We sell handling equipment from a catalogue to systems integrators, foundries and body shops. Their people lift heavy castings and carry spot-welding guns between stations, at a pace and reach that hoists and manual balancers can't give. They need a floor-mounted, six-axis industrial robot arm that can serve stations all round it.

The control cabinet stands beside the arm and is supplied separately. Customers fit their own tools to a standard tool face and run their own hoses along the arm. Sites are indoors and dusty, without water jets. A maintenance crew with an ordinary shop crane must be able to lift the whole arm, and to take it apart section by section.

A full-speed overrun of the base turn must end at a hard stop. Parts of that stop may be spent in doing so.

| Item | Target or limit |
|---|---|
| Payload | 165 kg |
| Load's centre | up to 300 mm beyond the tool face, 150 mm off its axis |
| Reach, base axis to wrist centre | 2,650 mm |
| Base turn | full circle, ±180° |
| Shoulder, from upright | at least 60° back, 80° forward |
| Elbow, from square | at least 70° down, 140° up |
| Forearm roll and tool roll | at least ±300° each |
| Wrist bend | at least ±120° |
| Speed, base, shoulder and elbow | at least 75°/s |
| Speed, forearm roll and wrist bend | at least 155°/s |
| Speed, tool roll | at least 230°/s |
| Mass | at most 1,250 kg |
| Base on the floor | within 800 x 700 mm, M20 anchors |
| Tool face | ISO 9409-1-125-6-M10 |
| Supply | 400 V three-phase, 10 kW |
| Protection | IP50 |
| Volume | 200 a year |
| Factory cost | under 30,000 dollars, without cabinet |

---

**What 165 kg does at full stretch**

I number the axes J1 to J6 from the floor. The payload weighs 165 x 9.81 = 1,619 N. With the arm straight out, the tool face is 1,130 + 1,467 = 2,597 mm from the shoulder, so the payload alone puts 4.2 kN m on J2. The arm's own weight brings this to about 9.0 kN m. J3 holds about 3.4 kN m.

The wrist is set by the load's offset. From the wrist centre the lever is √(530² + 150²) = 551 mm, which gives 0.89 kN m, or about 0.94 with the wrist's own weight. J4 and J5 must each hold that. J6 needs 1,619 x 0.15 = 243 N m.

**An elbow that folds through 210°**

A parallel link would let the elbow motor sit low, by the shoulder. But a parallelogram goes flat within 180° of travel, and the brief asks for 70 + 140 = 210°. So the J3 motor rides on the elbow and drives it directly.

The lower arm stands on one side only. The elbow then swings past it, and each link rides on the two angular-contact bearings in its reducer. A fork would need a second bearing in line with these. The forearm's axis lies 220 mm above J3, so the reach is 280 + 1,130 + √(220² + 1,220²) = 2,650 mm.

**Holding up the shoulder**

A drive that carries 9.0 kN m alone would need 1.8 times the rating of the 4.9 kN m reducer. A counterweight 0.6 m behind the shoulder would have to supply the missing 4.1 kN m: 4,100 / (9.81 x 0.6) = 700 kg, which breaks the mass limit.

A nitrogen spring does it with about 23 kg. Its 56 mm rod at 140 bar gives 14 x 2,463 = 34 kN, on a crank 141 mm from the shoulder. It is longest with the arm nearly upright, so it pushes back from either side. I estimate that J2 then keeps 4.7 kN m or less. This depends on the spring's 1.2 l gas volume, so a spring with less must not be fitted.

**Six drives, three motors**

Continuous torque is motor torque x ratio x 0.85, limited by the reducer.

- J1: 30 N m through 199:1, limited to 3.1 kN m.
- J2: 30 N m through 209:1, limited to 4.9 kN m.
- J3: 30 N m through 200:1, limited to 3.7 kN m.
- J4 and J5: 6.4 N m through 192:1 and 195:1, about 1.04 and 1.05 kN m.
- J6: 4.8 N m through 121:1, 490 N m.

J3 could live with 22 N m, but the cost aim favours one 5.5 kW motor for J1 to J3 and one 2 kW motor for J4 and J5. All have brakes and safety-rated absolute encoders.

**A full circle that still has a stop**

A fixed block can't allow ±180°. A 24 mm striker and a 40 mm block at 242 mm radius already cost 15°. So a dog swings on a 36 mm pin in the base, and a striker under the turret throws it over against one of two steel cups. The turret meets its stop a degree past either end.

The drive's peak pushes the striker with 7,800 / 0.242 = 32 kN. The dog's flank then leans 27°, so square to it this is 32 / cos 27° = 36 kN, 100 mm from the pivot. The cup's lever is 90 mm, so it sees 40 kN and holds. In an overrun it folds at an estimated 106 kN over 41 mm. That takes 4.3 kJ. At 188:1 the arm, payload and rotor would bring about 4.0 kJ with the load's centre in the tool face. With it 300 mm further out, at 1.66 rad/s, the payload would add ½ x 165 x 1.66² x (3.18² − 2.88²) = 0.4 kJ, which is slightly more than the cup can take. So J1 is geared to 199:1. The rotor still brings its 0.2 kJ, but the rest falls to (4.4 − 0.2) x (188/199)² = 3.7 kJ, 3.9 in all. That is with the drive off. Still pushing at its peak over 41 mm or more, it would add at least 32 x 0.041 = 1.3 kJ, and 5.2 is too much for the cup. So J1's torque must be cut before the striker lands, or the cups made larger. After an overrun the cup and its screw are renewed.

**Leads through the joints**

J1, J4 and J5 have hollow reducers, with tubes that keep the leads off the fast inputs. J2 and J3 are passed outside, in a 54 mm sleeve gripped by six clamps. No lead passes J6, so its reducer is solid and cheaper.

The J5 motor lies across the forearm, 295.5 mm behind the wrist, and drives by a 20 mm toothed belt. A motor in line with J5 would fill the bore that the J6 leads need. At three times rated torque the belt pulls 19.2 / 0.028 = 690 N.

Between clips, 1.1 m of lead takes 360° of J4, or about 330° a metre. These must be torsion cables.

**Iron for most castings, aluminium for the forearm**

At 200 a year a sand-casting pattern pays for itself, while a permanent mould for pieces this size would not. Castings also give closed, curved sections that would take long welding. Base, turret, lower arm, elbow and wrist housing are ductile iron. The forearm and its cover are A356 aluminium, because iron at the same walls would weigh about 2.6 times as much, far out where J2 and J3 feel it. The compact wrist housing stays iron, for strength in its 10 mm walls.

The process asks for draft, core openings and 3 mm of stock on machined faces. The lower arm has 19 mm walls, the elbow 15 and the forearm 11.

Gears are hobbed from case-hardening steel and ground. Pins and tubes are turned, brackets and flat covers laser-cut. One awkward lead trough is printed in nylon.

**Pilots that centre, dowels that only clock**

A round dowel hole beside a close pilot would fight it, since casting and reducer are drilled apart. Each dowel therefore enters a slot that points at the axis, with 0.5 mm of float either way. Screw friction carries the torque.

**Putting it together and taking it apart**

1. Base: connector panel, cable tube, stop, J1 reducer and centre gear.
2. Turret and J1 motor, then the lower arm with its J2 reducer, then the J2 motor.
3. The gas spring, pinned empty.
4. The elbow with both its drives, then the forearm and J5 drive.
5. The wrist, its leads and the J6 drive, then the tool flange.
6. Harness, covers, grease and gas charge.

An eccentric tensions the belt before the motor plate is screwed down. Four M20 eye-bolt threads lift the whole arm. The turret, lower arm, elbow and forearm have their own. Taking apart runs in reverse, with the arm slung and the spring vented before its pins are drawn. A trial must show that each section comes free.

**Check against the brief**

- Payload: to be tested. With the load's centre in the tool face J2 holds 4.7 of 4.9 kN m and J3 3.4 of 3.7, but these are estimates with thin margins.
- Load's centre at 300 and 150 mm: to be tested. With the forearm stretched out level, J3 needs about 3.9 kN m, 5% over its continuous rating. J2 may need up to 4.7 + 0.5 = 5.2 kN m in its worst pose, 6% over. Both stay far under their peaks. J4, J5 and J6 hold it. J3's motor carries it too, with 30 x 200 x 0.85 = 5.1 kN m. J2's, with 30 x 209 x 0.85 = 5.3 kN m, has nothing to spare and isn't shown to. The reducers' ratings are for life at a cycle's mean torque: work in the worst pose alone would leave J3 (3.7 / 3.9)^(10/3) = 84% of its rated life and J2 (4.9 / 5.2)^(10/3) = 82%. Mean torque and motor heat must be measured on real cycles with this load. If either is too high, that axis needs a larger reducer or motor.
- Reach: met, 2,650 mm.
- Base turn: met, ±180°.
- Overrun stop: missed if the drive still pushes, otherwise to be tested. With the load's centre 300 mm out at full stretch and speed, the arm brings about 3.9 kJ against an estimated 4.3.
- Shoulder: met, 71° back and 91° forward.
- Elbow: met, 80° down and 160° up. At some forearm rolls the controller stops it at 79° down, before the forearm cover touches the lower arm.
- Rolls: met, ±360° each. Wrist bend: met, ±135°.
- Speeds: met, 90, 86 and 90°/s for J1 to J3, 182 and 175 for J4 and J5, 265 for J6.
- Mass: met, 1,100 kg.
- Base: met, 690 x 600 mm with eight M20 anchors.
- Tool face: met, six M10 on a 125 mm circle, with an 80 mm centring bore and a 10 mm dowel hole.
- Supply: 400 V met. The 10 kW is to be tested on real cycles, since the motors' ratings add up to 22 kW.
- IP50: to be tested. Foam grommets, a bottom plate and covers shut the wiring and belt rooms.
- Crane lifting: to be tested. The eye-bolt threads are there, but the slings' clearance and the balance of the folded arm must be proved. The 40 kg wrist has no thread and needs a strap.
- Customers' hoses: met, by threaded pads on the lower arm, elbow and forearm and strap slots in the elbow bracket. Without the forearm's three M6 threads, hoses would have no clamps beyond the elbow.
- Volume: the processes suit 200 a year.
- Cost: not costed. Quotes must be added up against the 30,000 dollars. Shared motors, sand castings and the solid J6 reducer serve it.

Some weak spots remain. The urethane buffers at J2 and J3 cushion only a slow overrun, and J4 to J6 have no hard stops; full-speed safety there rests on the controller and brakes. The cabinet must therefore have safety-rated position and speed limits for J2 to J6, set to stop the loaded arm short of its buffers. Its data don't include them yet, but the motors have encoders rated for them. The wrist housing's wall at J5 may hold a shrinkage void, so first castings should be sectioned or X-rayed.

Before release, crushed cups must prove that the J1 stop takes its 3.9 kJ, and the drive's share too unless its torque is sure to be cut.

design.py (build123d, millimetres) builds the pieces and their assembly, and ends with product, the parts list, where each made piece names the folder of its shop programs. Its other words: bodies: what moves as one, the first standing still; joins: how the copies of a body hold; joints: a tree, each at 0 in the pose drawn; stops: copies that meet at the end of a range; loops: pins that close a linkage; couples: gears, screws, belts and cables; followers: pushed along until they touch; cables: drawn only; order: each copy with the way it comes from, and how far; show: about six seconds of the product at work; stands: false if it is held, hung or bolted down; mounted: what a wall, door or bench holds; pushed: stays until it is moved on; bends: pressed aside as the other moves; yearly: how many are made in a year; spec: the ratings, loads, sizes and flows of such a product; drives: what moves each axis; tools: tool points with their payload. Part 1 of 5:

FILE: design.py
"""Six-axis industrial arm for 165 kg, 2650 reach."""

import math
from bisect import bisect
from collections import namedtuple
from functools import cache
from itertools import accumulate

from build123d import *


# ---------------------------------------------------------------- axes
# On every link x points forward, y toward the lower arm's side, z up.
SHOULDER_OUT, SHOULDER_UP = 280, 650
LOWER_ARM, ELBOW_RISE, FOREARM, WRIST = 1130, 220, 1220, 230
SWING, LEAN, PITCH, TILT = -138, 38, 23, 23
J1_RANGE, J2_RANGE, J3_RANGE, ROLL_RANGE, J5_RANGE = 180, (-71, 91), (-80, 160), 360, 135
SHOULDER, CENTRE = (SHOULDER_OUT, SHOULDER_UP), (0, 0)
HEAD, J4_AXIS, WRIST_CENTRE = (0, LOWER_ARM), (0, ELBOW_RISE), (FOREARM, 0)

TURRET = Rot(0, 0, SWING)
ARM = TURRET * Pos(SHOULDER_OUT, 0, SHOULDER_UP) * Rot(0, -LEAN, 0)
ELBOW = ARM * Pos(0, 0, LOWER_ARM) * Rot(0, LEAN - PITCH, 0)
FORE = ELBOW * Pos(0, 0, ELBOW_RISE)
HAND = FORE * Pos(FOREARM, 0, 0) * Rot(0, TILT, 0)

STOCK = 3  # left on a casting where it is machined
LEAD_IN, DRAFT, BLEND = 1, 1.2, 4
PLAY, NYLON_PLAY = 0.04, 0.2  # on the diameter of a pin, a shaft or a pilot (h7 in H7, so it always enters), and of a nylon piece
PRESS = 0.02  # of a bearing's inner ring
COARSE = {3: 0.5, 4: 0.7, 5: 0.8, 6: 1, 8: 1.25, 10: 1.5, 12: 1.75, 16: 2, 20: 2.5}
TAP_DRILL = {3: 2.5, 4: 3.3, 5: 4.2, 6: 5, 8: 6.8, 10: 8.5, 12: 10.2, 16: 14, 20: 17.5}
CLEAR = {3: 3.4, 4: 4.5, 5: 5.5, 6: 6.6, 8: 9, 10: 11, 12: 13.5, 16: 17.5}
COUNTERBORE = {5: 10, 6: 11, 8: 15, 10: 18, 12: 20, 16: 26}
CAP_HEAD = {3: (5.5, 2.5), 4: (7, 3), 5: (8.5, 4), 6: (10, 5), 8: (13, 6), 10: (16, 8), 12: (18, 10), 16: (24, 14)}  # ISO 4762: head, key
DRILL_POINT, JIG_DRILL_POINT = 140, 118
DOWEL_D, DOWEL_LENGTH = 8, 16  # each is pressed half way in on the bench, over an anvil
SLOT_WIDE, SLOT_FLOAT, SLOT_DEEP, SLOT_LEAD_IN = DOWEL_D + PLAY, 0.5, DOWEL_LENGTH / 2 + 1, 0.5  # a dowel's slot points at the axis: the pilot centres, the dowel only clocks
ZERO_D, ZERO_DEEP = 6, 8  # a reamed hole on each side of each joint: with the axis at zero, the two pins of a mastering gauge enter them
EYE_THREAD, EYE_DEEP = 16, 30  # for the DIN 580 eye bolts by which the castings are hoisted
PORT_D, PORT_PITCH, PORT_DRILL, PORT_DEPTH = 13.16, 1.337, 11.8, 12  # 1/4 pipe threads of the grease ports; their plugs' taper is left off
SMALL_PORT_D, SMALL_PORT_PITCH, SMALL_PORT_DEPTH = 9.73, 0.907, 8  # 1/8 pipe threads in the cases of J4 to J6
THIN, SHEET, PLATE, THICK_PLATE, BAR_PLATE = 1.9, 3.04, 4.76, 7.94, 19.05


def polar(r, angle, about=CENTRE):
    return about[0] + r * math.cos(math.radians(angle)), about[1] + r * math.sin(math.radians(angle))


def circle_of(d, angles, about=CENTRE):
    """Places on a bolt circle: at the angles listed, or so many evenly spaced, straddling the axes."""
    if isinstance(angles, int):
        angles = [(k + 0.5) * 360 / angles for k in range(angles)]
    return [polar(d / 2, a, about) for a in angles]


def clusters(count, step, first):
    """The angles of three groups of screws, one between each two cranks of a reducer."""
    return [first + 120 * group + (k - (count - 1) / 2) * step for group in range(3) for k in range(count)]


def corners_of(dx, dy, about=CENTRE):
    return [(about[0] + i * dx, about[1] + j * dy) for i, j in ((1, 1), (-1, 1), (-1, -1), (1, -1))]


# ---------------------------------------------------------------- bought drives
Motor = namedtuple("Motor", "name frame length pilot circle screw shaft reach key key_high end_screw flange cap grams")
MAIN_MOTOR = Motor("AC servo motor 5.5 kW 400 V, 30 N m, to 3000 rpm, with shaft seal, 24 V brake and safety-rated 17-bit absolute encoder", 142, 335, 130, 165, 10, 28, 58, 8, 3, 8, 14, 65, 24000)
ARM_MOTOR = Motor("AC servo motor 2 kW 400 V, 6.4 N m, to 6000 rpm, with shaft seal, 24 V brake and safety-rated 17-bit absolute encoder", 100, 170, 95, 115, 8, 19, 40, 6, 2.5, 6, 10, 32, 6500)
HAND_MOTOR = Motor("AC servo motor 1.5 kW 400 V, 4.8 N m, to 6000 rpm, with shaft seal, 24 V brake and safety-rated 17-bit absolute encoder", 80, 195, 70, 90, 6, 19, 35, 6, 2.5, 6, 8, 27, 4700)
SHAFT_SHOULDER, MOTOR_PILOT_HIGH, HUB_OVERHANG, END_WASHER = 10, 3, 2, 3.04
Plug = namedtuple("Plug", "d thread length")
LARGE_PLUG, MIDDLE_PLUG, SLIM_PLUG, SMALL_PLUG, SOCKET_LENGTH = Plug(44, 38, 48), Plug(27, 23, 30), Plug(21, 17, 28), Plug(16, 12, 16), 6
POWER_PLUGS = {MAIN_MOTOR: LARGE_PLUG, ARM_MOTOR: MIDDLE_PLUG, HAND_MOTOR: SLIM_PLUG}
ANGLED_HIGH, ANGLED_OUT = 15, 24  # where the lead leaves an angled plug
# Rubber-lined clips, which grip the leads: the loop's bore, the band's width, from the screw to the loop, the screw
Clip = namedtuple("Clip", "d wide out screw")
LEAD_CLIP, BUNDLE_CLIP, FOREARM_CLIP, WRIST_CLIPS, CLIP_TAB = Clip(25, 15, 24, 6), Clip(32, 15, 28, 6), Clip(18, 15, 19, 6), (Clip(7, 12, 11, 5), Clip(6, 12, 11, 5)), 2
CLIP_SEAT = 28
SQUEEZE = 0.5  # a side, of cable stars and foam grommets

# way: where the output face looks. face: where it lies. front, top, seat: the case's nose and the two sides of its flange, behind that face.
# kilograms: case, carrier, gear train, one main bearing, input. ports: the angles of the grease ports in the case's flange.
Reducer = namedtuple("Reducer", "name way face length flange body carrier front top seat bore ratio kilograms case_screw case_holes screw holes grip dowel ports", defaults=((),))
J1 = Reducer("hollow cycloidal reducer 3140 N m, 1:48", "+Z", 322, 117, 440, 380, 340, 8, 37, 70, 86, 48, (25, 33, 18, 0.6, 2.8), 16, circle_of(410, 16),
             16, circle_of(296, (-65, -50, -35, 50, 65, 80, 95, 110, 155, 170, 185, 200)), 24, polar(148, 130))
J2 = Reducer("cycloidal reducer 4900 N m, 1:209", "-Y", -10, 115, 325, 284, 258, 8, 48, 78, 0, 209, (16.5, 20.5, 16, 0.5, 1.1), 12, circle_of(305, 16),
             16, circle_of(230, clusters(4, 18, 90)), 25, polar(115, 30))
J3 = Reducer("cycloidal reducer 3720 N m, 1:200", "+Y", 295, 115, 295, 255, 240, 9, 71, 95, 0, 200, (9.8, 16.7, 14.8, 0.45, 1.5), 12, circle_of(275, 20),
             10, circle_of(210, clusters(6, 13, 5)) + circle_of(160, clusters(5, 15, 5)), 20, polar(105, 305))
J4 = Reducer("hollow cycloidal reducer 1200 N m, 1:48", "+X", 266, 85, 300, 250, 220, 7, 18, 44, 54, 48, (7.3, 7.8, 3.6, 0.2, 1.1), 10, circle_of(278, 16),
             12, circle_of(180, clusters(3, 25, 90)), 18, polar(90, 30), (225,))
J5 = Reducer("hollow cycloidal reducer 1080 N m, 1:119, with sealed input", "-Y", 60, 78, 210, 174, 150, 7, 20, 40, 32, 119, (5.2, 5, 2.6, 0.12, 1), 8, circle_of(192, 16),
             10, circle_of(116, clusters(5, 19, 0)), 13, polar(58, 180), (67.5, 247.5))
J6 = Reducer("cycloidal reducer 600 N m, 1:121", "+X", 209, 69, 200, 160, 130, 7, 25, 41, 0, 121, (3.6, 2.1, 1.6, 0.1, 0.2), 8, circle_of(182, 16),
             8, circle_of(101, clusters(2, 37.4, 90)) + circle_of(116, clusters(2, 13.4, 90)), 10, polar(52, 30), (112.5, 292.5))
PILOT_DEEP, O_RING, INPUT_HUB, INPUT_STEM = 4, 3, 48, 36


def behind(unit, distance):
    """The level that lies so far behind a reducer's output face."""
    return unit.face - distance * (1 if unit.way[0] == "+" else -1)


def case_dowel(unit):
    """It clocks the case, between two of its screws."""
    return math.hypot(*unit.case_holes[0]), 0


# Spur stages of J1 and J4. face: the motor's; teeth: where the wheel's teeth lie; seat: the wheel's face on the input sleeve; length: the pinion's
Stage = namedtuple("Stage", "motor module pinion wheel angle face width teeth seat sleeve circle screw bearing hub seal tube length")
J1_STAGE = Stage(MAIN_MOTOR, 2.5, 21, 87, -108.84, 400, 28, (342, 366), 345, 156, 138, 6, (100, 125, 13), 382, (80, 100, 10), (69.85, 80), 50)
J4_STAGE = Stage(ARM_MOTOR, 2, 21, 84, 180, 114, 24, (141, 161), 158, 116, 98, 6, (65, 85, 10), 126, (50, 65, 8), (41.275, 50), 38)
BACKLASH, BEARING_FLOAT = 0.1, 0.6  # the reducer locates a centre gear; its bearing's outer ring floats
J1_MOTOR_AT = polar(J1_STAGE.module * (J1_STAGE.pinion + J1_STAGE.wheel) / 2, J1_STAGE.angle)
J4_MOTOR_AT = polar(J4_STAGE.module * (J4_STAGE.pinion + J4_STAGE.wheel) / 2, J4_STAGE.angle, J4_AXIS)
J2_MOTOR_FACE, J3_MOTOR_FACE, J5_MOTOR_FACE, J6_MOTOR_FACE = -50, 52, 136, 125
INPUT_SEAL, INPUT_SEAL_BACK = (INPUT_HUB, 62, 8), 18  # its lip looks toward the grease, which presses its back on the seat's shoulder
INPUT_BORE, PINION_ROOM = 52, 66  # cored
J1_TUBE_BORE, J4_TUBE_BORE = 86, 54  # cut in line with the seal seats

# J5 belt stage, HTD 8M
BELT_PITCH, BELT_LENGTH, BELT_WIDE, BELT_BACK, BELT_LINE = 8, 824, 20, 2.2, 0.686
SMALL_TEETH, LARGE_TEETH = 22, 36
GROOVES = {SMALL_TEETH: (3.53, 2.68, 11.3, 0.87), LARGE_TEETH: (3.6, 2.63, 7, 1.02)}  # ISO 13050 H8M: depth, root radius, flare of the flanks, tip radius
SMALL_D, LARGE_D = (n * BELT_PITCH / math.pi - 2 * BELT_LINE for n in (SMALL_TEETH, LARGE_TEETH))
BELT_RUN = (BELT_LENGTH - (SMALL_TEETH + LARGE_TEETH) * BELT_PITCH / 2) / 2
BELT_CENTRES = round(BELT_RUN - (LARGE_D - SMALL_D) ** 2 / (8 * BELT_RUN), 1)
J5_MOTOR_AT = (FOREARM - BELT_CENTRES, 0)
PULLEY_FACE, PULLEY_WIDE, PULLEY_RIM_D, PULLEY_RIM, BELT_FACE, SMALL_PULLEY_LENGTH = 153, 23, 63, 7, 154.5, 30.5
PULLEY_SLEEVE, PULLEY_CIRCLE = 58, 47
PULLEY_HOLES = circle_of(PULLEY_CIRCLE, 4)

# ---------------------------------------------------------------- base
FOOT_X, FOOT_Y, FOOT_HIGH, FOOT_RELIEF, FOOT_FROM = 345, 300, 40, 12, (178, 140)
NECK_R, NECK_TOP, SKIRT_R, BASE_WALL = 224, behind(J1, J1.seat), 295, 32
BASE_FLOOR, TUBE_SEAT = 154, 186
ANCHORS, ANCHOR_D, ANCHOR_SEAT = corners_of(230, 255) + corners_of(305, 190), 22, 44
BASE_DOWELS, BASE_DOWEL_D = [(-192, -280), (192, 280)], 16
BASE_EYES, BASE_EYE_THREAD = corners_of(315, 268), 20  # the whole robot is hoisted by four DIN 580 eye bolts in these
JACK_SCREWS, JACK_LENGTH, JACK_NUT, SPOT_FACE = corners_of(272, 226), 55, 14.8, FOOT_HIGH - 2
BOX_HALF, BOX_TOP, PANEL_X, PANEL_Z = 140, 170, -300, 92
PANEL, PANEL_MOUTH, PANEL_OPENING = (224, 100), (232, 108), (190, 76)
PANEL_HOLES = [(y, PANEL_Z + z) for y in (-103, 103) for z in (-30, 30)]
# MIL-DTL-5015 wall sockets: size 40 for power, size 28 for signals, so that neither takes the other's plug
Socket = namedtuple("Socket", "at shell flange holes")
POWER_SOCKET, SIGNAL_SOCKET = SOCKETS = Socket((-58, 0), 63.5, 69.9, 55.6), Socket((70, 0), 44.5, 50.8, 39.7)
SOCKET_BACK, BOARD_AT = 50, (12, 0)
BOND_AT, BOND_WASHER, LUG_OUT, LUG_HIGH = (70, 32), (5.3, 10, 1), 9, 12  # the panel's own earth lead ends in a lug on a toothed washer
EARTH_Y, EARTH_NOTCH, WASHER = 105, 14, (6.4, 12, 1.6)  # the earth screw sits on bare iron, in a notch of the panel
BOARD, BOARD_CORNER, BOARD_THICK, BOARD_HOLES, STANDOFF, BATTERY_PLUG = (66, 64), 2, 1.6, corners_of(29, 28), 10, (12, -24)
CELL_AT, CELL_PEGS, CELL_PEG_D = (0, 10), [(-23.25, 6), (23.25, -6)], 2.64  # Keystone 2460 holder for an AA cell
BASE_PORT_Z, BASE_LUG = 226, ((260, 89), (316, 114))  # the front lug in two steps: where each starts, and its top
TUBE_FLANGE, J1_TUBE_TOP, J1_TUBE_FLANGE_D, J1_TUBE_HOLES = 8, 420, 124, circle_of(104, 4)
BOTTOM_D, BOTTOM_SEAT, BOTTOM_HOLES, J1_GROMMET_HIGH = 562, 20, circle_of(544, 12), 20  # a plate below and a foam grommet above shut the wiring room
# The J1 stop: a striker under the turret throws a swinging dog over, against one or the other of two crush cups on the base, a degree past each end of the range.
# A cup bears twice the drive's peak torque; in an overrun it folds at 106 kN over 41, which takes 4.3 kJ against the 3.9 that arm, payload and rotor bring, and is renewed
STOP_Z, STOP_Y, STOP_HUB_R, STOP_TIP_R, STOP_LENGTH, STOP_THICK, STOP_SWING = 130, 226.5, 34, 18, 150, 31.75, 21
STOP_BLOCK, STOP_STRIKER = (330, 212, 274, 215), (80, 230, 284, 231)  # each: width, its two distances from the axis, the level of its end
STOP_NOSE_R, STOP_NOSE_Z = 12, 240  # the striker tapers to a nose, which bears on the dog opposite the cup, and is still on its flank when the cup is flat
STOP_SEAT, STOP_WASHER, STOP_FLOAT = 221, (37, 66, 5), 0.5
STOP_PIN_D, STOP_PIN_FLOOR, STOP_PIN_HEAD, STOP_SCREW = 36, 178, (50, 8), 12
CUP_D, CUP_WALL, CUP_LENGTH, CUP_END, CUP_SUNK = 40, 3.5, 72, 12, 6.5
CUP_Y, CUP_LEVER, CUP_TILT = 246, 90, 26  # a cup's axis passes the dog's pivot at CUP_LEVER, and is square to its flank half way through the crush
J1_ZERO = 157.5

# ---------------------------------------------------------------- turret
DECK, DECK_WALL, DRUM_R, LIP_R, DRUM_BOTTOM, LIP_BOTTOM, HUB_R = 397, 20, 278, 298, 303, 279, 186
GEAR_ROOM_R, GEAR_ROOM_TOP, J1_SCREW_SEAT = 116, 369, 378
RING_R, RING_IN, RING_FRONT, RING_BACK, J2_SCREW_SEAT = 185, 167, 62, -42, -40
PEDESTAL = ((62, 385), (388, 385), (414, 530), (280, 650), (100, 620))
PEDESTAL_BACK, PEDESTAL_FRONT, GUSSETS = RING_BACK + 4, RING_FRONT - 2, ((208, 112), (348, 96))  # each gusset: where it starts, how far its foot reaches
PEDESTAL_ROOM, PEDESTAL_WALL = ((104, DECK + 6, 20), (GUSSETS[0][0], DECK + 6, 20), (GUSSETS[0][0], 464, 12), (120, 532, 12)), 30  # behind, the pedestal is a closed box
CORE_HOLE_AT, CORE_HOLE_D, COVE_BACK, COVE_FRONT, COVE_REAR = (150, 456), 44, 25, 16, 25  # its core's opening, and the coves at its foot
TIE_RIBS, TIE_RIB_BOTTOM = (PEDESTAL_BACK, PEDESTAL_FRONT - PEDESTAL_WALL), 322  # under the deck the pedestal's walls go on as ribs from the hub to the drum
SHELF = ((150, -190), (394, -45, 25), (394, 75, 25), (150, 225))
BALANCER_Y, FORK_GAP, CHEEK = 182, 108, 28
FORK_IN, FORK_OUT = BALANCER_Y - FORK_GAP / 2, BALANCER_Y + FORK_GAP / 2
REAR_PIN, PIN_D, REAR_SCREWS, REAR_PIN_FLOOR = (-335, 512), 50, 16, FORK_OUT + 18
CHEEK_REAR = ((-183, 610, 220), (-305, 616, 8), (-318, 578, 30), (-432, 514, 50), (-332, 450, 40), (-307, 403, 30), (-278, 374, 15))
NEAR_CHEEK = ((106, 374), (106, 392), (20, 520, 260), *CHEEK_REAR)
FAR_CHEEK = ((-102, 374), (-102, DECK), (-118, DECK, 17), (-125, 460, 200), (-125, 560, 60), *CHEEK_REAR[1:])
CHEEK_HOLES = [(-190, 560), (-230, 560)]
CABLE_WINDOW, FAR_WINDOW, CABLE_WINDOW_SIZE = (-150, 432), (-180, 432), (66, 54)
TURRET_PAD = FORK_OUT + CHEEK + 4
TURRET_BRACKET, TURRET_BRACKET_AT, TURRET_BRACKET_HOLES = (112, 68), (-140, 432), [(34, -24), (34, 24)]
BUFFER_R, BUFFER_Y, BUFFER_D, BUFFER_HIGH, BUFFER_LUG, STRIKER = 216, 36, 40, 22, 34, (4, 24)
BUFFER_SEATS = (STRIKER[0] + J2_RANGE[0] - 7, STRIKER[1] + J2_RANGE[1] + 7)
GUARD_R, GUARD_HIGH, GUARD_FROM, GUARD_TO, GUARD_BOSS = 132, 94, 45, 150, 6
GUARD_HOLES = circle_of(2 * GUARD_R - 50, (64, 101, 138))
TURRET_PORT, J2_PORT = polar(88, 185), polar(88, 165, SHOULDER)  # the grease outlet of J1 and the inlet of J2
TURRET_EYES, CLIP_AT, CLIP_FACE = [(60, 185), (-190, -110), (215, -110)], (104, 578), -44  # the clip holds the leads of J1 and J2
DECK_CLIP_AT, DECK_CLIP_FACE = (FAR_WINDOW[0] - BUNDLE_CLIP.out, 60), FAR_WINDOW[1] - BUNDLE_CLIP.d / 2 - CLIP_TAB  # it keeps the twist of J1 out of the windows
J1_SEAL_BOSS = 120

# ---------------------------------------------------------------- lower arm
CRANK, CRANK_R, DISC_R, HEAD_R, ARM_WALL, ARM_EDGE = (140, 18), 78, 172, 148, 19, 18
DISC_FACE, LUG_FACE, HEAD_IN, HEAD_OUT, DISH, J3_SCREW_SEAT = behind(J2, J2.seat), 290, 240, 358, 342, 330
ARM_SIDE = ((*CRANK, CRANK_R), (-200, 20, 412), (659, 755, -600), (*HEAD, HEAD_R), (200, 990, 386), (-1140, 470, -1000), (-70, 290, 80), (-52, 152, -45))
ARM_FRONT = ((72, -100), (LUG_FACE, -100), (LUG_FACE, 120, 900), (HEAD_OUT, 940, 700), (HEAD_OUT, 1300), (HEAD_IN, 1300), (HEAD_IN, 930, 300), (72, 470, 500))
ARM_BROW = ((130, 140, 78), (75, 340, 72), (20, 160, 70))
FORK_SLOT = ((214, -120), (188, 46, 70), (-220, 600), (-220, -120))  # it clears the spring with either buffer squashed flat
ARM_RELIEF, RELIEF_TOP = ((-176, 890, 46), (-174, 922, 52), (-250, 960, 60)), 330  # the elbow's bracket swings in here with the sleeve
ARM_WINDOWS, ARM_OUTLET = [(-35, 620), (-60, 850)], polar(105, 112)  # core openings, and the grease outlet of J2
CAP_D, CAP_HIGH, CAP_HOLES, CRANK_PIN_FLOOR = 88, 10, circle_of(70, (0, 120, 240)), FORK_IN
CRANK_JOURNAL, CRANK_BOSS, PIN_HOLES, NIPPLE_ROOM = 40, FORK_IN + 18, circle_of(36, (60, 180, 300)), 20
SLEEVE_PADS = (((-52, 345), 324), ((-52, 905), 370))  # place, level
SLEEVE_PLATE, SLEEVE_PLATE_HOLES, TONGUE = (60, 96), [(-21, 0), (21, 0)], (30, 28)
USER_PAD, USER_PAD_LEVEL = (86, 210), 316
SLEEVE_D, LEAD_SLEEVE, BAND, BAND_WIDE = 54, 1.5, 0.8, 12
STAR_WIDE = 14  # under each band a rubber cable star fills the sleeve and grips every lead

# ---------------------------------------------------------------- balancer
CYLINDER_D, CYLINDER_LENGTH, ROD_D, PISTON_D, EYE_D = 88, 440, 56, 72, 76
# Both eyes stand well clear of the cast cheeks: the crank's lies between its pin's shoulder and a bush, and the rear one floats on its pin
CRANK_EYE_WIDE, REAR_EYE_WIDE, EYE_FLOAT = 62, 96, 0.2
CRANK_IN_TURRET = polar(math.hypot(*CRANK), math.degrees(math.atan2(CRANK[1], CRANK[0])) + LEAN, SHOULDER)
SPRING_LENGTH = math.dist(CRANK_IN_TURRET, REAR_PIN)
SPRING_ANGLE = math.degrees(math.atan2(CRANK_IN_TURRET[1] - REAR_PIN[1], CRANK_IN_TURRET[0] - REAR_PIN[0]))
SPRING_STROKE, BELLOWS_FOLDS = (-175, 25), 13  # 35 of the stroke is left when the striker of J2 has come down on the iron seat of its buffer
ROD_ROOM, END_ROOM = (32, 250), (60, 60)  # bore and depth of the gas rooms in the rod and behind the piston's stop, which keep the force from rising steeply
BALANCER = TURRET * Pos(REAR_PIN[0], BALANCER_Y, REAR_PIN[1]) * Rot(0, -SPRING_ANGLE, 0)

# ---------------------------------------------------------------- elbow
BARREL_R, BARREL_FACE, ELBOW_WALL, ELBOW_FRONT, J3_SEAT, J3_BOSS_R = 150, behind(J4, J4.seat), 15, 210, behind(J3, J3.seat), 156
ELBOW_SIDE = ((0, 0, 166), (150, 50, 60), (ELBOW_FRONT - 20, 344, 20), (100, 284, 80), (40, 60, 210))
ELBOW_END = ((*J4_AXIS, BARREL_R - 2), (120, -170, 20), (166, -170, 20), (166, 120, 20), (212, 196, -64))
ELBOW_OPEN_X, ELBOW_OPEN_Y, GEAR_BACK, GEAR_FLOOR, J3_PORT_R = 121, 53, 124, 136, 82
ELBOW_WINDOW, ELBOW_WINDOW_SIZE, LEAD_WINDOW_SIZE = (12, 222), (36, 56), (56, 52)
ELBOW_PAD, ELBOW_BRACKET_AT, ELBOW_BRACKET, ELBOW_BRACKET_HOLES = 160, (80, 242), (56, 40, 104), [(-15, -24), (15, -24)]
BRACKET_LEAN, BRACKET_KNEE = 20, 16  # above its knee the leg leans forward, so that the sleeve clears the lower arm with the elbow folded right back
BRACKET_SLOTS, BRACKET_SLOT = (26, 50), (32, 7)
ELBOW_RUN = (ELBOW_BRACKET_AT[0], ELBOW_BRACKET_AT[1] + SLEEVE_D / 2 + SQUEEZE)
ELBOW_CLIP_AT, ELBOW_CLIP_FACE = (38, ELBOW_RUN[1] + BUNDLE_CLIP.out), ELBOW_RUN[0] + BUNDLE_CLIP.d / 2 + CLIP_TAB
ELBOW_USER_PADS = (((142, 298), (56, 34), 146), ((148, 256), (44, 26), 152))  # place, size, level
J4_SEAL_BOSS = ((49, 108), (50, 114), (60, GEAR_BACK))  # 13 of iron round the bearing's seat
J3_POSE = PITCH - LEAN
# The J3 stop: a lug on the elbow, with a buffer on each flank, swings between two strikers on the lower arm. Angles run from x toward z.
J3_LUG, J3_LUG_R, J3_LUG_Y, J3_STRIKER_WIDE = (-66, -52), (161, 195), (203, 233), 16
J3_BUFFER_D, J3_BUFFER_HIGH, J3_BUFFER_THREAD, J3_BUFFER_CLEAR = 30, 20, 8, 8
J3_STRIKERS = (J3_LUG[0] + J3_RANGE[0] - J3_BUFFER_CLEAR - J3_STRIKER_WIDE, J3_LUG[1] + J3_RANGE[1] + J3_BUFFER_CLEAR)  # where each starts
J3_OUTLET, J3_ZERO, J4_ZERO, ARM_EYE = 65, 144, 180, 100
ARM_EYE_PAD_D, ARM_EYE_PAD_HIGH = 40, 2  # a flat pad on the head seats the eye bolt's collar
ELBOW_EYE_AT, ELBOW_EYE_SEAT, ELBOW_EYE_CUT, ELBOW_EYE_CUT_X = (198, 55), 393, (70, 30), (216, 180)  # the barrel's lug is milled level for the eye bolt's collar
SENSOR_PAD, SENSOR_Z, SENSOR_Y, SENSOR_BRACKET, SENSOR_HOLES = 216, ELBOW_RISE - 168, 0, (76, 44, 100), [(-22, -28), (22, -28)]
OUTPUT_D, OUTPUT_FACE, OUTPUT_SCREW_SEAT, FOREARM_HOLES, FOREARM_PILOT = 290, 292, 278, circle_of(268, 16), 212
DOG_ANGLE, DOG_WIDE, DOG_R, DOG_SCREWS = -58, 76, 156, 20
FOREARM_DOWEL, FOREARM_WASHER = polar(134, 90), (10.5, 25, 4)
J4_TUBE_END, J4_TUBE_FLANGE_D, J4_TUBE_HOLES = 102, 94, circle_of(74, 4)

# ---------------------------------------------------------------- forearm
FLANGE_R, FLANGE_TOP, FOREARM_WALL, SIDE_FACE, BEAM_IN, J5_R, J5_SKIRT = 148, 313, 11, 168, 104, 112, 70
FOREARM_ROWS = [(300, -117, 117, -117, 117, 2), (420, -112, 112, -112, 112, 2), (540, -107, 107, -107, 107, 2), (660, -104, 106, -100, 100, 2.4),
                (780, -114, 116, -104, 104, 3.4), (850, -106, 126, -98, 102, 3.4), (915, -78, 132, -90, 100, 3.2), (965, -44, 136, -86, 96, 3),
                (995, 8, 140, -84, 92, 3), (1025, 66, 144, -82, 86, 3), (1075, 108, 150, -78, 80, 3)]
BEAM_ROWS = [(500, 30, 74, 66, 50), (610, 36, 126, 84, 58), (715, 44, 166, 92, 60), (790, 56, 176, 94, 66), (870, 70, 176, 94, 88), (970, 85, 176, 93, 92),
             (1070, BEAM_IN, 176, 94, 94), (FOREARM, BEAM_IN, 176, 97, 97)]  # x, inner and outer face, half heights there
WINDOW_AT, WINDOW = (778, 4), (110, 72)
POCKET_R, POCKET_CORNER, POCKET_END, OPENING, OPENING_CORNER, BELT_WAY_R, BELT_FLOOR = 70, 48, 1034, (110, 104), 10, 52, 148
LEAD_WAY, LEAD_WAY_WIDE = ((990, 78), (1030, 88, 20), (1076, 126, 20), (1076, 180), (1042, 180), (1042, 131, 8), (1018, 113, 8), (990, 113)), 36
LEAD_WAY_AT, LEAD_GROMMET, LEAD_GROMMET_HIGH, J6_LEADS_APART = (1059, 0), (42, 44), 10, 8  # a foam grommet shuts the belt room, and lets the leads twist
FOREARM_CLIP_AT, FOREARM_CLIP_FACE = (752, WINDOW_AT[1]), -92  # its screw is reached through the window
FOREARM_PAD, NECK_BOSS = ((979, 144), (116, 32), 101), ((1139, 126), 20, -101)  # each: place, size, level
FOREARM_BOSS, FOREARM_BOSS_FACE, FOREARM_EYE, J5_ZERO = (792, -40), -109, (12, 35), 10  # the boss is tapped through for a DIN 580 eye bolt: its thread and depth
COVER_REAR, COVER_R, COVER_HIGH, COVER_WALL, COVER_SEAT = J5_MOTOR_AT[0], (87, 94), 29, 4, 8
COVER_HOLES = [(x, side * z) for x, z in ((975, 78), (1097, 81), (FOREARM, 84)) for side in (-1, 1)] + [(FOREARM + 84, 0), (COVER_REAR - 77, 0)]
J5_PLATE_HOLES, J5_PLATE, TENSION = [(x, side * 59) for x in (8, 52) for side in (-1, 1)], (66, 67), 3
TENSIONER_D, TENSIONER_THROW, TENSIONER_KEY = 36, 4, 8  # an eccentric that pushes the motor's plate back
TENSIONER_AT = (J5_MOTOR_AT[0] + J5_PLATE[0] + TENSIONER_D / 2, 0)
SADDLE_AT, SADDLE_HOLES, SADDLE_FOOT, LEAD_LEVEL = (1120, 0), [(0, -22), (0, 22)], 5, 185  # its trough carries the J6 leads over the wrist pulley
TROUGH_FLOOR, TROUGH_WIDE, TROUGH_WALL, TROUGH_MOUTH = PULLEY_FACE + PULLEY_WIDE + 2, 22, 2, 36

# ---------------------------------------------------------------- wrist
WRIST_R, WRIST_FACE, WRIST_WALL, WRIST_BACK, WRIST_DRUM_R, WRIST_MOUTH = 100, behind(J6, J6.seat), 10, -100, 90, 136
J5_SCREW_SEAT, WRIST_COVER_D, WRIST_COVER_HOLES = 48, 172, circle_of(156, 6)
J5_TUBE_SIZES, J5_TUBE_FLANGE, J5_TUBE_END, WRIST_BORE = (25, 29), (54, 4), PULLEY_FACE + PULLEY_WIDE, 46  # the J6 power plug passes it, then the encoder plug beside that lead
WRIST_PAD, WRIST_PAD_FACE, J6_ZERO = polar(127, J5_ZERO), 102, 22.5
WRIST_DISH_D, WRIST_DISH, WRIST_CLIP_R, WRIST_LEADS = 96, 50, 37, (60, -60)  # the J6 leads are clipped in a dish under the motor, and leave it at these angles
WRIST_CLIP_HOLES = [polar(clip.out, angle - math.copysign(90, angle), polar(WRIST_CLIP_R, angle)) for clip, angle in zip(WRIST_CLIPS, WRIST_LEADS)]
J6_PLATE_D, J6_PLATE_HOLES = 157, circle_of(146, (0, 90, 180, 270))
TOOL_D, TOOL_PILOT, TOOL_PILOT_DEEP, TOOL_CIRCLE, TOOL_DOWEL = 160, 80, 8, 125, 10  # ISO 9409-1-125-6-M10, with its 80 H7 centring bore
TOOL_WELL, TOOL_WELL_DEEP = 55, 13  # the well is sunk in the floor of the standard's centring bore
KIDNEY_R, KIDNEY_WALL, KIDNEY_DEEP = 7.25, 3, 11  # the screw pockets keep 4 from the tool threads


# ---------------------------------------------------------------- features
# A place "at" is given in the two other axes: (y, z) along X, (x, z) along Y, (x, y) along Z.
ADD, CUT, KEEP = Mode.ADD, Mode.SUBTRACT, Mode.INTERSECT


def spot(axis, at, level):
    return Vector({"X": (level, *at), "Y": (at[0], level, at[1]), "Z": (*at, level)}[axis[-1]])


def sign(way):
    return -1 if way[0] == "-" else 1


def toward(way):
    return spot(way, CENTRE, sign(way))


def facing(way, at, level):
    """The place of a part whose z looks that way."""
    return Plane(spot(way, at, level), x_dir=spot(way, (1, 0), 0), z_dir=toward(way)).location


def wrapped(circles):
    """The runs of a band laid anticlockwise round circles (x, y, r); it passes inside those with a negative r."""
    touches = []
    for a, b in zip(circles, [*circles[1:], circles[0]]):
        angle = math.degrees(math.atan2(b[1] - a[1], b[0] - a[0]) - math.acos((a[2] - b[2]) / math.dist(a[:2], b[:2])))
        touches.append((angle, polar(a[2], angle, a), polar(b[2], angle, b)))
    runs = []
    for c, (before, _, arrives), (after, leaves, reaches) in zip(circles, [touches[-1], *touches], touches):
        turn = (after - before) % 360 if c[2] > 0 else -((before - after) % 360)
        runs += [(arrives, polar(c[2], before + turn / 2, c), leaves), (leaves, reaches)]
    return runs


def cornered(corners):
    """The runs of a polygon whose corners (x, y, r) are rounded."""
    bends = []
    for before, corner, after in zip([corners[-1], *corners], corners, [*corners[1:], corners[0]]):
        p, r = Vector(corner[:2]), corner[2] if len(corner) > 2 else 0
        u, v = (Vector(before[:2]) - p).normalized(), (Vector(after[:2]) - p).normalized()
        half = math.radians(u.get_angle(v)) / 2
        points = (p + u * (r / math.tan(half)), p + (u + v).normalized() * (r / math.sin(half) - r), p + v * (r / math.tan(half))) if r else (p,)
        bends.append([(q.X, q.Y) for q in points])
    runs = []
    for bend, following in zip(bends, [*bends[1:], bends[0]]):
        runs += [tuple(bend)] * (len(bend) == 3) + [(bend[-1], following[0])] * (math.dist(bend[-1], following[0]) > 1e-6)
    return runs


def oblong(at, size, r=0):
    return cornered([(*p, r) for p in corners_of(size[0] / 2, size[1] / 2, at)])


def sector(r0, r1, a0, a1, about=CENTRE):
    inner, outer = ([polar(r, a, about) for a in (a0, (a0 + a1) / 2, a1)] for r in (r0, r1))
    return [tuple(outer), (outer[2], inner[2]), tuple(inner[::-1]), (inner[0], outer[0])]


def sketch_of(runs, place):
    return Face(Wire([(Edge.make_line if len(run) == 2 else Edge.make_three_point_arc)(*map(place, run)) for run in runs]))


def prism(axis, runs, start, end, edge=0):
    """An outline drawn out along an axis, the edge at its end rounded."""
    solid = Solid.extrude(sketch_of(runs, lambda p: spot(axis, p, start)), spot(axis, CENTRE, end - start))
    return solid.fillet(edge, [e for e in solid.edges() if abs(e.center().dot(toward(axis)) - end) < 1e-4]) if edge else solid


def lathed(axis, at, profile):
    """A profile of corners (radius, level, rounding) turned about an axis."""
    return Solid.revolve(sketch_of(cornered(profile), lambda p: spot(axis, polar(p[0], 7, at), p[1])), 360, Axis(spot(axis, at, 0), toward(axis[-1])))


def pad(axis, runs, start, end, edge=0, mode=ADD):
    add(prism(axis, runs, start, end, edge), mode=mode)


def drafted(runs, start, end, edge=0):
    """An outline drawn out along Z with the pattern's draft, the edge at its end rounded."""
    face = sketch_of(runs, lambda p: spot("Z", p, start))
    face = face if face.normal_at().Z * (end - start) > 0 else -face
    solid = Solid.extrude_taper(face, (0, 0, end - start), DRAFT)
    add(solid.fillet(edge, [e for e in solid.edges() if abs(e.center().Z - end) < 1e-3]) if edge else solid)


def spin(axis, at, profile, mode=ADD):
    add(lathed(axis, at, profile), mode=mode)


def boss(axis, at, d, start, end, edge=0, mode=ADD):
    spin(axis, at, [(0, start), (d / 2, start), (d / 2, end, edge), (0, end)], mode)


def round_creases(builder, radius):
    """Rounds every edge at which two faces meet at an angle."""
    def crease(edge):
        one, *_, other = [face.normal_at(edge @ 0.5) for face in builder.faces() if any(edge.is_same(own) for own in face.edges())]
        return one.get_angle(other) > 3
    fillet([edge for edge in builder.edges() if crease(edge)], radius)


# Machined features. Each is cut from the side "way", from the level "top" down to the level "floor".
Face_ = namedtuple("Face_", "name way at d inner floor")  # a round face, open at its rim
Seat = namedtuple("Seat", "name way at d inner top floor fit", defaults=(True,))  # a bore with its shoulder; one that fits has a lead-in
Land = namedtuple("Land", "name way at size floor")  # an oblong face, open at its rim
Pocket = namedtuple("Pocket", "name way at size r top floor")
Back = namedtuple("Back", "name way at d inner floor wide")  # the far side of a flange, reached round its rim by a disc cutter
Slot = namedtuple("Slot", "name way at dowel top")  # for a dowel, whose place is given from the axis "at"
Holes = namedtuple("Holes", "name way places kind d top floor")  # kind: drill, flat, ream, hone, tap (blind), tap through


def drill_tip(d, point=DRILL_POINT):
    return d / 2 / math.tan(math.radians(point / 2))


def drilled_size(holes):
    """The drill, and how much deeper than the floor its full diameter goes."""
    if holes.kind.startswith("tap"):
        return TAP_DRILL[holes.d], 3 * COARSE[holes.d]
    return (round(holes.d, 1) - (0.2 if holes.d < 13 else 0.5), 2) if holes.kind == "ream" else (holes.d, 0)


def tapped(name, way, places, size, top, deep):
    return Holes(name, way, places, "tap", size, top, top - sign(way) * deep)


def moved(places, about):
    return [(about[0] + a, about[1] + b) for a, b in places]


def slot_outline(slot, inset=0):
    r, angle = math.hypot(*slot.dowel), math.degrees(math.atan2(*slot.dowel[::-1]))
    return wrapped([(*polar(r + end, angle, slot.at), SLOT_WIDE / 2 - inset) for end in (-SLOT_FLOAT, SLOT_FLOAT)])


def machine(features):
    """Takes the machined features off the piece that is being built."""
    for f in features:
        s = sign(f.way)
        if isinstance(f, Face_):
            boss(f.way[1], f.at, f.d, f.floor, f.floor + s * (STOCK + 0.5), mode=CUT)
        elif isinstance(f, Land):
            pad(f.way[1], oblong(f.at, f.size), f.floor, f.floor + s * (STOCK + 0.5), mode=CUT)
        elif isinstance(f, Pocket):
            pad(f.way[1], oblong(f.at, f.size, f.r), f.floor, f.top + s, mode=CUT)
        elif isinstance(f, Slot):
            pad(f.way[1], slot_outline(f), f.top - s * SLOT_DEEP, f.top + s, mode=CUT)
            mouth = prism(f.way[1], slot_outline(f, -2 * SLOT_LEAD_IN), f.top + s, f.top - 2 * s * SLOT_LEAD_IN)
            add(mouth.chamfer(3 * SLOT_LEAD_IN, None, mouth.faces().sort_by(Axis((0, 0, 0), toward(f.way)))[0].edges()), mode=CUT)
        elif isinstance(f, Back):
            spin(f.way[1], f.at, [(f.inner / 2, f.floor), (f.d / 2, f.floor), (f.d / 2, f.floor - s * f.wide), (f.inner / 2, f.floor - s * f.wide)], CUT)
        elif isinstance(f, Seat):
            r, c = f.d / 2, LEAD_IN * f.fit
            mouth = [(r, f.top - s * c), (r + c + 0.5, f.top + s * 0.5)] if c else [(r, f.top + s * 0.5)]
            spin(f.way[1], f.at, [(0, f.floor), (r, f.floor), *mouth, (0, f.top + s * 0.5)], CUT)
        else:
            (drill, deeper), r, mouth = drilled_size(f), f.d / 2, f.top + s * 0.5
            profile = [(0, mouth), (r, mouth), (r, f.floor), *[(drill / 2, f.floor), (drill / 2, f.floor - s * deeper)] * bool(deeper)]
            tip = drill_tip(drill) * (f.kind not in ("flat", "hone"))
            add([lathed(f.way[1], at, [*profile, (0, f.floor - s * (deeper + tip))]) for at in f.places], mode=CUT)


def radial(axis, at, r, angle, level):
    """The mouth and the direction of a hole that points at an axis."""
    return spot(axis, polar(r, angle, at), level), spot(axis, polar(-1, angle), 0)


def jig_holes(d, deep, *holes):
    """Holes that are made in a drill jig, each from just outside its mouth."""
    add([Solid.make_cylinder(d / 2, deep + 2, Plane(place - along * 2, z_dir=along)) for place, along in holes], mode=CUT)


def motor_seat(name, motor, way, at, face, inner, round_boss=0):
    """The face, the pilot and the four threads that a motor's flange takes."""
    return [Face_(name + " face", way, at, round_boss, motor.pilot - 2 * STOCK, face) if round_boss else Land(name + " face", way, at, (motor.frame + 6,) * 2, face),
            Seat(name + " pilot", way, at, motor.pilot, inner, face, face - sign(way) * PILOT_DEEP),
            tapped(name + " threads", way, circle_of(motor.circle, 4, at), motor.screw, face, 2 * motor.screw)]


def bearing_seats(stage, way, at, top, tube_bore, seal_floor, end):
    """The H7 seat in which a centre gear's bearing floats, its relief, and under them the seat of the cable tube's seal and the tube's way, which runs out at the level end."""
    bore, outside, _ = stage.bearing
    inner, floor, relief = stage.seal[1] - 2 * STOCK, *(stage.hub - sign(way) * deep for deep in (BEARING_FLOAT, BEARING_FLOAT + 1))
    return [Seat("Centre gear bearing seat", way, at, outside, inner, top, floor),
            Seat("Bearing relief", way, at, (bore + outside) / 2 + 5, inner, floor, relief, False),
            Seat("Cable tube seal seat", way, at, stage.seal[1], tube_bore - 2 * STOCK, relief, seal_floor),
            Seat("Cable tube way", way, at, tube_bore, tube_bore, seal_floor, end - sign(way), False)]


def against(way):
    return ("-" if way[0] == "+" else "+") + way[1]


def carrier_seat(name, unit, at, inner, rim):
    """The pilot and the dowel slot that a reducer's output face takes. rim."""
    way = against(unit.way)
    return [Seat(name + " carrier pilot", way, at, unit.carrier, inner, behind(unit, rim), unit.face), Slot(name + " dowel slot", way, at, unit.dowel, unit.face)]


def case_dowel_slot(name, unit, at):
    return Slot(name + " case dowel slot", unit.way, at, case_dowel(unit), behind(unit, unit.seat))

# ---------------------------------------------------------------- lofted bodies
def section(x, y0, y1, z0, z1, n):
    """The outline across X at x. n: 2 an ellipse, 3 full, 6 nearly square."""
    y, half, edges = (y0 + y1) / 2, (y1 - y0) / 2, []
    for high in (z1, z0):
        turns = [k * math.pi / 400 for k in range(401)]
        rise = [abs(math.sin(t)) ** (2 / n) if 0 < k < 400 else 0 for k, t in enumerate(turns)]
        fine = [Vector(x, y + half * math.copysign(abs(math.cos(t)) ** (2 / n), math.cos(t)), high * r) for t, r in zip(turns, rise)]
        run = [0, *accumulate((b - a).length for a, b in zip(fine, fine[1:]))]
        spots = [(bisect(run, s := run[-1] * k / 12) - 1, s) for k in range(1, 12)]
        points = [fine[0], *(fine[i] + (fine[i + 1] - fine[i]) * ((s - run[i]) / (run[i + 1] - run[i])) for i, s in spots), fine[-1]]
        ways = [Vector(0, 0, way * high).normalized() * (run[-1] / 12) for way in (1, -1)]
        edges.append(Edge.make_spline(points, ways, parameters=list(range(13)), scale=False))
    return Wire(edges)


def even(rows, count):
    """Rows at even steps, on curves that pass through the given ones and never overshoot them."""
    steps = [math.hypot(b[0] - a[0], max(abs(v - u) for u, v in zip(a[1:5], b[1:5]))) for a, b in zip(rows, rows[1:])]
    rates = [[(v - u) / h for u, v in zip(a, b)] for a, b, h in zip(rows, rows[1:], steps)]
    slopes = [rates[0], *([2 * p * q / (p + q) if p * q > 0 else 0 for p, q in zip(a, b)] for a, b in zip(rates, rates[1:])), rates[-1]]
    out = []
    for i in range(count):
        s, k = i * sum(steps) / (count - 1), 0
        while k < len(steps) - 1 and s > steps[k]:
            s, k = s - steps[k], k + 1
        t, h = s / steps[k], steps[k]
        out.append([(1 + 2 * t) * (1 - t) ** 2 * a + t * (1 - t) ** 2 * h * p + t * t * (3 - 2 * t) * b + t * t * (t - 1) * h * q
                    for a, b, p, q in zip(rows[k], rows[k + 1], slopes[k], slopes[k + 1])])
    return out


def body(rows, wall=0):
    """A smooth solid along X through rows (x, y0, y1, z0, z1, n); with a wall, the room inside it."""
    def slope(k, i):
        a, b = rows[max(k - 1, 0)], rows[min(k + 1, len(rows) - 1)]
        return (b[i] - a[i]) / (b[0] - a[0])
    inside = [(r[0], *(r[i] + wall * math.hypot(1, slope(k, i)) * (1 if i % 2 else -1) for i in range(1, 5)), r[5]) for k, r in enumerate(rows)]
    return Solid.make_loft([section(*r) for r in even(inside, 24)])


def beam(rows, wall=0):
    """A smooth solid along X through trapezoids (x, y0, y1, half height at y0, half height at y1)."""
    wires = []
    for x, y0, y1, h0, h1 in even(rows, 18):
        corners = [(y, side * (h - wall), 17 - wall / 2) for y, side, h in ((y0 + wall, -1, h0), (y1 - wall, -1, h1), (y1 - wall, 1, h1), (y0 + wall, 1, h0))]
        wires.append(sketch_of(cornered(corners), lambda p: spot("X", p, x)).outer_wire())
    return Solid.make_loft(wires)


# ---------------------------------------------------------------- castings
def base_body():
    """The cone, and the connector box that flows out of it."""
    with BuildPart() as cone:
        spin("Z", CENTRE, [(0, 20), (SKIRT_R + 0.5, 20), (SKIRT_R - 1, 84, 30), (NECK_R + 1.2, 200, 50), (NECK_R, NECK_TOP + STOCK), (0, NECK_TOP + STOCK)])
        lean = (BOX_TOP - 20) * math.tan(math.radians(DRAFT))
        box = prism("X", cornered([(-BOX_HALF - lean, 20), (BOX_HALF + lean, 20), (BOX_HALF, BOX_TOP, 26), (-BOX_HALF, BOX_TOP, 26)]), -100, -FOOT_X)
        box &= prism("Y", cornered([(1 - FOOT_X, 20), (0, 20), (0, BOX_TOP + 1), (1 + lean - FOOT_X, BOX_TOP + 1)]), -200, 200)
        add(box.fillet(5, [e for e in box.edges() if e.center().X < 10 - FOOT_X and e.center().Z > 22]))
        fillet([e for e in cone.edges(Select.NEW) if e.center().Z > 22], 20)
    return cone.part


STOP_FLARE = STOP_SWING - math.degrees(math.asin((STOP_HUB_R - STOP_TIP_R) / STOP_LENGTH))
CUP_SKEW = math.radians(CUP_TILT - STOP_FLARE)
CUP_START = (STOP_HUB_R - (CUP_LEVER - CUP_D / 2 + LEAD_IN) * math.sin(CUP_SKEW)) / math.cos(CUP_SKEW)  # the dog's flank lies on the rim of its shut end


def by_cup(side, along, across=0):
    """A place beside a crush cup's axis, so far from its shut end."""
    x, z = polar(CUP_START + along, -CUP_TILT, polar(CUP_LEVER + across, 90 - CUP_TILT))
    return side * x, STOP_Z + z


CUPS = [Plane(spot("Y", by_cup(side, 0), CUP_Y), x_dir=(0, 1, 0), z_dir=spot("Y", by_cup(side, 1), 0) - spot("Y", by_cup(side, 0), 0)) for side in (-1, 1)]
CUP_HOLES, CUP_THREAD = [(cup.offset(CUP_LENGTH).origin, cup.z_dir) for cup in CUPS], (6, 20)


def stop_notch():
    """Its flanks carry the crush cups; its back has the pattern's draft."""
    flank = [(30, STOP_Z - STOP_HUB_R - 6, 20), (*by_cup(1, CUP_LENGTH, -32), 6), by_cup(1, CUP_LENGTH, 110)]
    notch = prism("Y", cornered(flank + [(-x, *rest) for x, *rest in flank[::-1]]), STOP_SEAT, 310)
    return notch & prism("X", cornered([(STOP_SEAT + 4.5, STOP_Z - 45), (310, STOP_Z - 45), (310, STOP_Z + 135), (STOP_SEAT + 1, STOP_Z + 135)]), -200, 200)


@cache
def base_outside():
    with BuildPart() as base:
        drafted(oblong(CENTRE, (2 * FOOT_X, 2 * FOOT_Y), 22), FOOT_RELIEF, FOOT_HIGH, edge=4)
        for i, j in corners_of(1, 1):
            x0, y0, x1, y1 = i * FOOT_FROM[0], j * FOOT_FROM[1], i * FOOT_X, j * FOOT_Y
            drafted(cornered([(x0, y0, 6), (x1, y0), (x1, y1, 22), (x0, y1)]), FOOT_RELIEF, -STOCK)
        for side in (-1, 1):  # the plate's edge is bevelled between the feet
            pad("X", cornered([(side * (FOOT_Y + 1), FOOT_HIGH - 10), (side * (FOOT_Y + 1), FOOT_HIGH + 1), (side * (FOOT_Y - 12), FOOT_HIGH + 1)]), -FOOT_FROM[0], FOOT_FROM[0], mode=CUT)
        add(base_body())
        fillet(base.edges(Select.NEW), BLEND)
        for start, top in BASE_LUG:
            drafted(oblong(((start + FOOT_X - 3) / 2, 0), (FOOT_X - 3 - start, 60), 5), 30, top, edge=3)
        wide, back, face, top = STOP_BLOCK
        drafted(oblong((0, (back + face) / 2), (wide + 8, face - back + 8), 10), 30, top, edge=3)
        add(stop_notch(), mode=CUT)
    return base.part


@cache
def base_casting():
    with BuildPart() as base:
        add(base_outside())
        inner = SKIRT_R - BASE_WALL - 1
        room = lathed("Z", CENTRE, [(0, -10), (inner, -10), (inner, 80, 30), (NECK_R - 14, BASE_FLOOR, 16), (0, BASE_FLOOR)])
        backing = [prism("Y", oblong((0, STOP_Z), (190, 124), 40), 270, STOP_SEAT - 22, edge=6), prism("Y", oblong((0, STOP_Z + 10), (68, 88), 33), 270, STOP_PIN_FLOOR - 38, edge=12)]
        add(room - backing, mode=CUT)  # the wall is thickened behind the stop's notch and round its pin
        bore = J1.body / 2 - STOCK
        spin("Z", CENTRE, [(0, TUBE_SEAT + STOCK), (68, TUBE_SEAT + STOCK), (72, TUBE_SEAT - 1), (bore + 5, TUBE_SEAT - 1, 10), (bore + 5, 222), (bore, 230), (bore, 270), (0, 270)], CUT)
        pad("Y", oblong((0, BASE_PORT_Z - 10), (20, 38), 8), -150, -bore - 14, edge=3, mode=CUT)  # leads the grease past the reducer's pilot
        boss("Z", CENTRE, J1_STAGE.tube[1] - 2 * STOCK, 100, 200, mode=CUT)
        pad("X", oblong((0, PANEL_Z), (PANEL_MOUTH[0] + 6, PANEL_MOUTH[1] + 6), 14), -FOOT_X, PANEL_X - STOCK, mode=CUT)
        pad("X", oblong((0, PANEL_Z), PANEL_OPENING, 8), -FOOT_X, -150, mode=CUT)
        pad("X", oblong((0, PANEL_Z + 3), (2 * BOX_HALF - 40, PANEL_MOUTH[1] + 2), 14), -150, PANEL_X + 22, edge=8, mode=CUT)
    return base.part


BASE_CUTS = [
    *[Land("Foot", "-Z", at, (FOOT_X - FOOT_FROM[0] + 4, FOOT_Y - FOOT_FROM[1] + 4), 0) for at in corners_of((FOOT_X + FOOT_FROM[0]) / 2, (FOOT_Y + FOOT_FROM[1]) / 2)],
    Holes("Anchor holes", "-Z", ANCHORS, "drill", ANCHOR_D, 0, FOOT_HIGH + 1),
    Holes("Floor dowel holes", "-Z", BASE_DOWELS, "ream", BASE_DOWEL_D, 0, FOOT_HIGH + 2),
    Holes("Jack screw threads", "-Z", JACK_SCREWS, "tap through", 16, 0, FOOT_HIGH + 4),
    Holes("Eye bolt threads", "-Z", BASE_EYES, "tap through", BASE_EYE_THREAD, 0, FOOT_HIGH + 5),
    Seat("Bottom plate seat", "-Z", CENTRE, BOTTOM_D + 2, 2 * (SKIRT_R - BASE_WALL - 1), 0, BOTTOM_SEAT, False),
    tapped("Bottom plate threads", "-Z", BOTTOM_HOLES, 5, BOTTOM_SEAT, 11),
    Face_("Reducer face", "+Z", CENTRE, 2 * NECK_R + 4, J1.body - 2 * STOCK, NECK_TOP),
    Seat("Reducer pilot", "+Z", CENTRE, J1.body, J1.body, NECK_TOP, 222),
    Face_("Cable tube face", "+Z", CENTRE, 146, J1_STAGE.tube[1] - 2 * STOCK, TUBE_SEAT),
    Seat("Cable tube pilot", "+Z", CENTRE, J1_STAGE.tube[1], J1_STAGE.tube[1], TUBE_SEAT, BASE_FLOOR - 1),
    Holes("Anchor seats", "+Z", ANCHORS + JACK_SCREWS + BASE_EYES, "flat", ANCHOR_SEAT, FOOT_HIGH, SPOT_FACE),
    tapped("Reducer threads", "+Z", J1.case_holes, J1.case_screw, NECK_TOP, 30),
    case_dowel_slot("J1", J1, CENTRE),
    tapped("Cable tube threads", "+Z", J1_TUBE_HOLES, 6, TUBE_SEAT, 10),
    Pocket("Panel seat", "-X", (0, PANEL_Z), PANEL_MOUTH, 11, PANEL_X - STOCK, PANEL_X),
    tapped("Panel and earth threads", "-X", [*PANEL_HOLES, (EARTH_Y, PANEL_Z)], 6, PANEL_X, 12),
    Seat("Stop washer seat", "+Y", (0, STOP_Z), STOP_WASHER[1] + 2, 0, STOP_SEAT + 4.5, STOP_SEAT, False),
    Holes("Stop pin bore", "+Y", [(0, STOP_Z)], "flat", STOP_PIN_D, STOP_SEAT, STOP_PIN_FLOOR),
    tapped("Stop screw thread", "+Y", [(0, STOP_Z)], STOP_SCREW, STOP_PIN_FLOOR, 25),
]
BASE_PORT = (Vector(0, -NECK_R - 1.5, BASE_PORT_Z), Vector(0, 1, 0), 30)  # place, direction, depth
BASE_ZERO = radial("Z", CENTRE, NECK_R, J1_ZERO, NECK_TOP - 14)


def port(place, along, deep):
    """A grease port."""
    plane = Plane(place, z_dir=along)
    add([Solid.make_cylinder(PORT_D / 2, PORT_DEPTH + 2, plane), Solid.make_cylinder(PORT_DRILL / 2, deep, plane)], mode=CUT)


def make_base():
    with BuildPart() as base:
        add(base_casting())
        machine(BASE_CUTS)
        port(*BASE_PORT)
        jig_holes(ZERO_D, ZERO_DEEP, BASE_ZERO)
        jig_holes(*CUP_THREAD, *CUP_HOLES)
    return base.part


def buffer_place(angle):
    """The seat of a shoulder buffer, so many degrees forward of upright; it looks toward the striker."""
    at = polar(BUFFER_R, 90 - angle, SHOULDER)
    look = polar(1, 90 - angle + math.copysign(90, angle))
    return Plane(spot("Y", at, BUFFER_Y), x_dir=(0, 1, 0), z_dir=spot("Y", look, 0))


J1_SEAL_SEAT = J1_STAGE.hub + J1_STAGE.seal[2] + 2


def pedestal_foot():
    """The coves in which the pedestal runs out into the deck."""
    (heel, sole), (shoulder, top) = PEDESTAL[0], PEDESTAL[-1]
    rear, back, front = heel + (shoulder - heel) * (DECK - sole) / (top - sole), PEDESTAL_BACK - COVE_BACK - 1, PEDESTAL_FRONT + COVE_FRONT + 1
    side = [(rear - COVE_REAR, sole), (GUSSETS[1][0], sole), (GUSSETS[1][0], top), (shoulder, top), (rear, DECK, COVE_REAR), (rear - COVE_REAR, DECK)]
    end = [(back, sole), (front, sole), (front, DECK), (PEDESTAL_FRONT, DECK, COVE_FRONT), (PEDESTAL_FRONT, top), (PEDESTAL_BACK, top), (PEDESTAL_BACK, DECK, COVE_BACK), (back, DECK)]
    return prism("Y", cornered(side), -DRUM_R, DRUM_R) & prism("X", cornered(end), 0, GUSSETS[1][0])
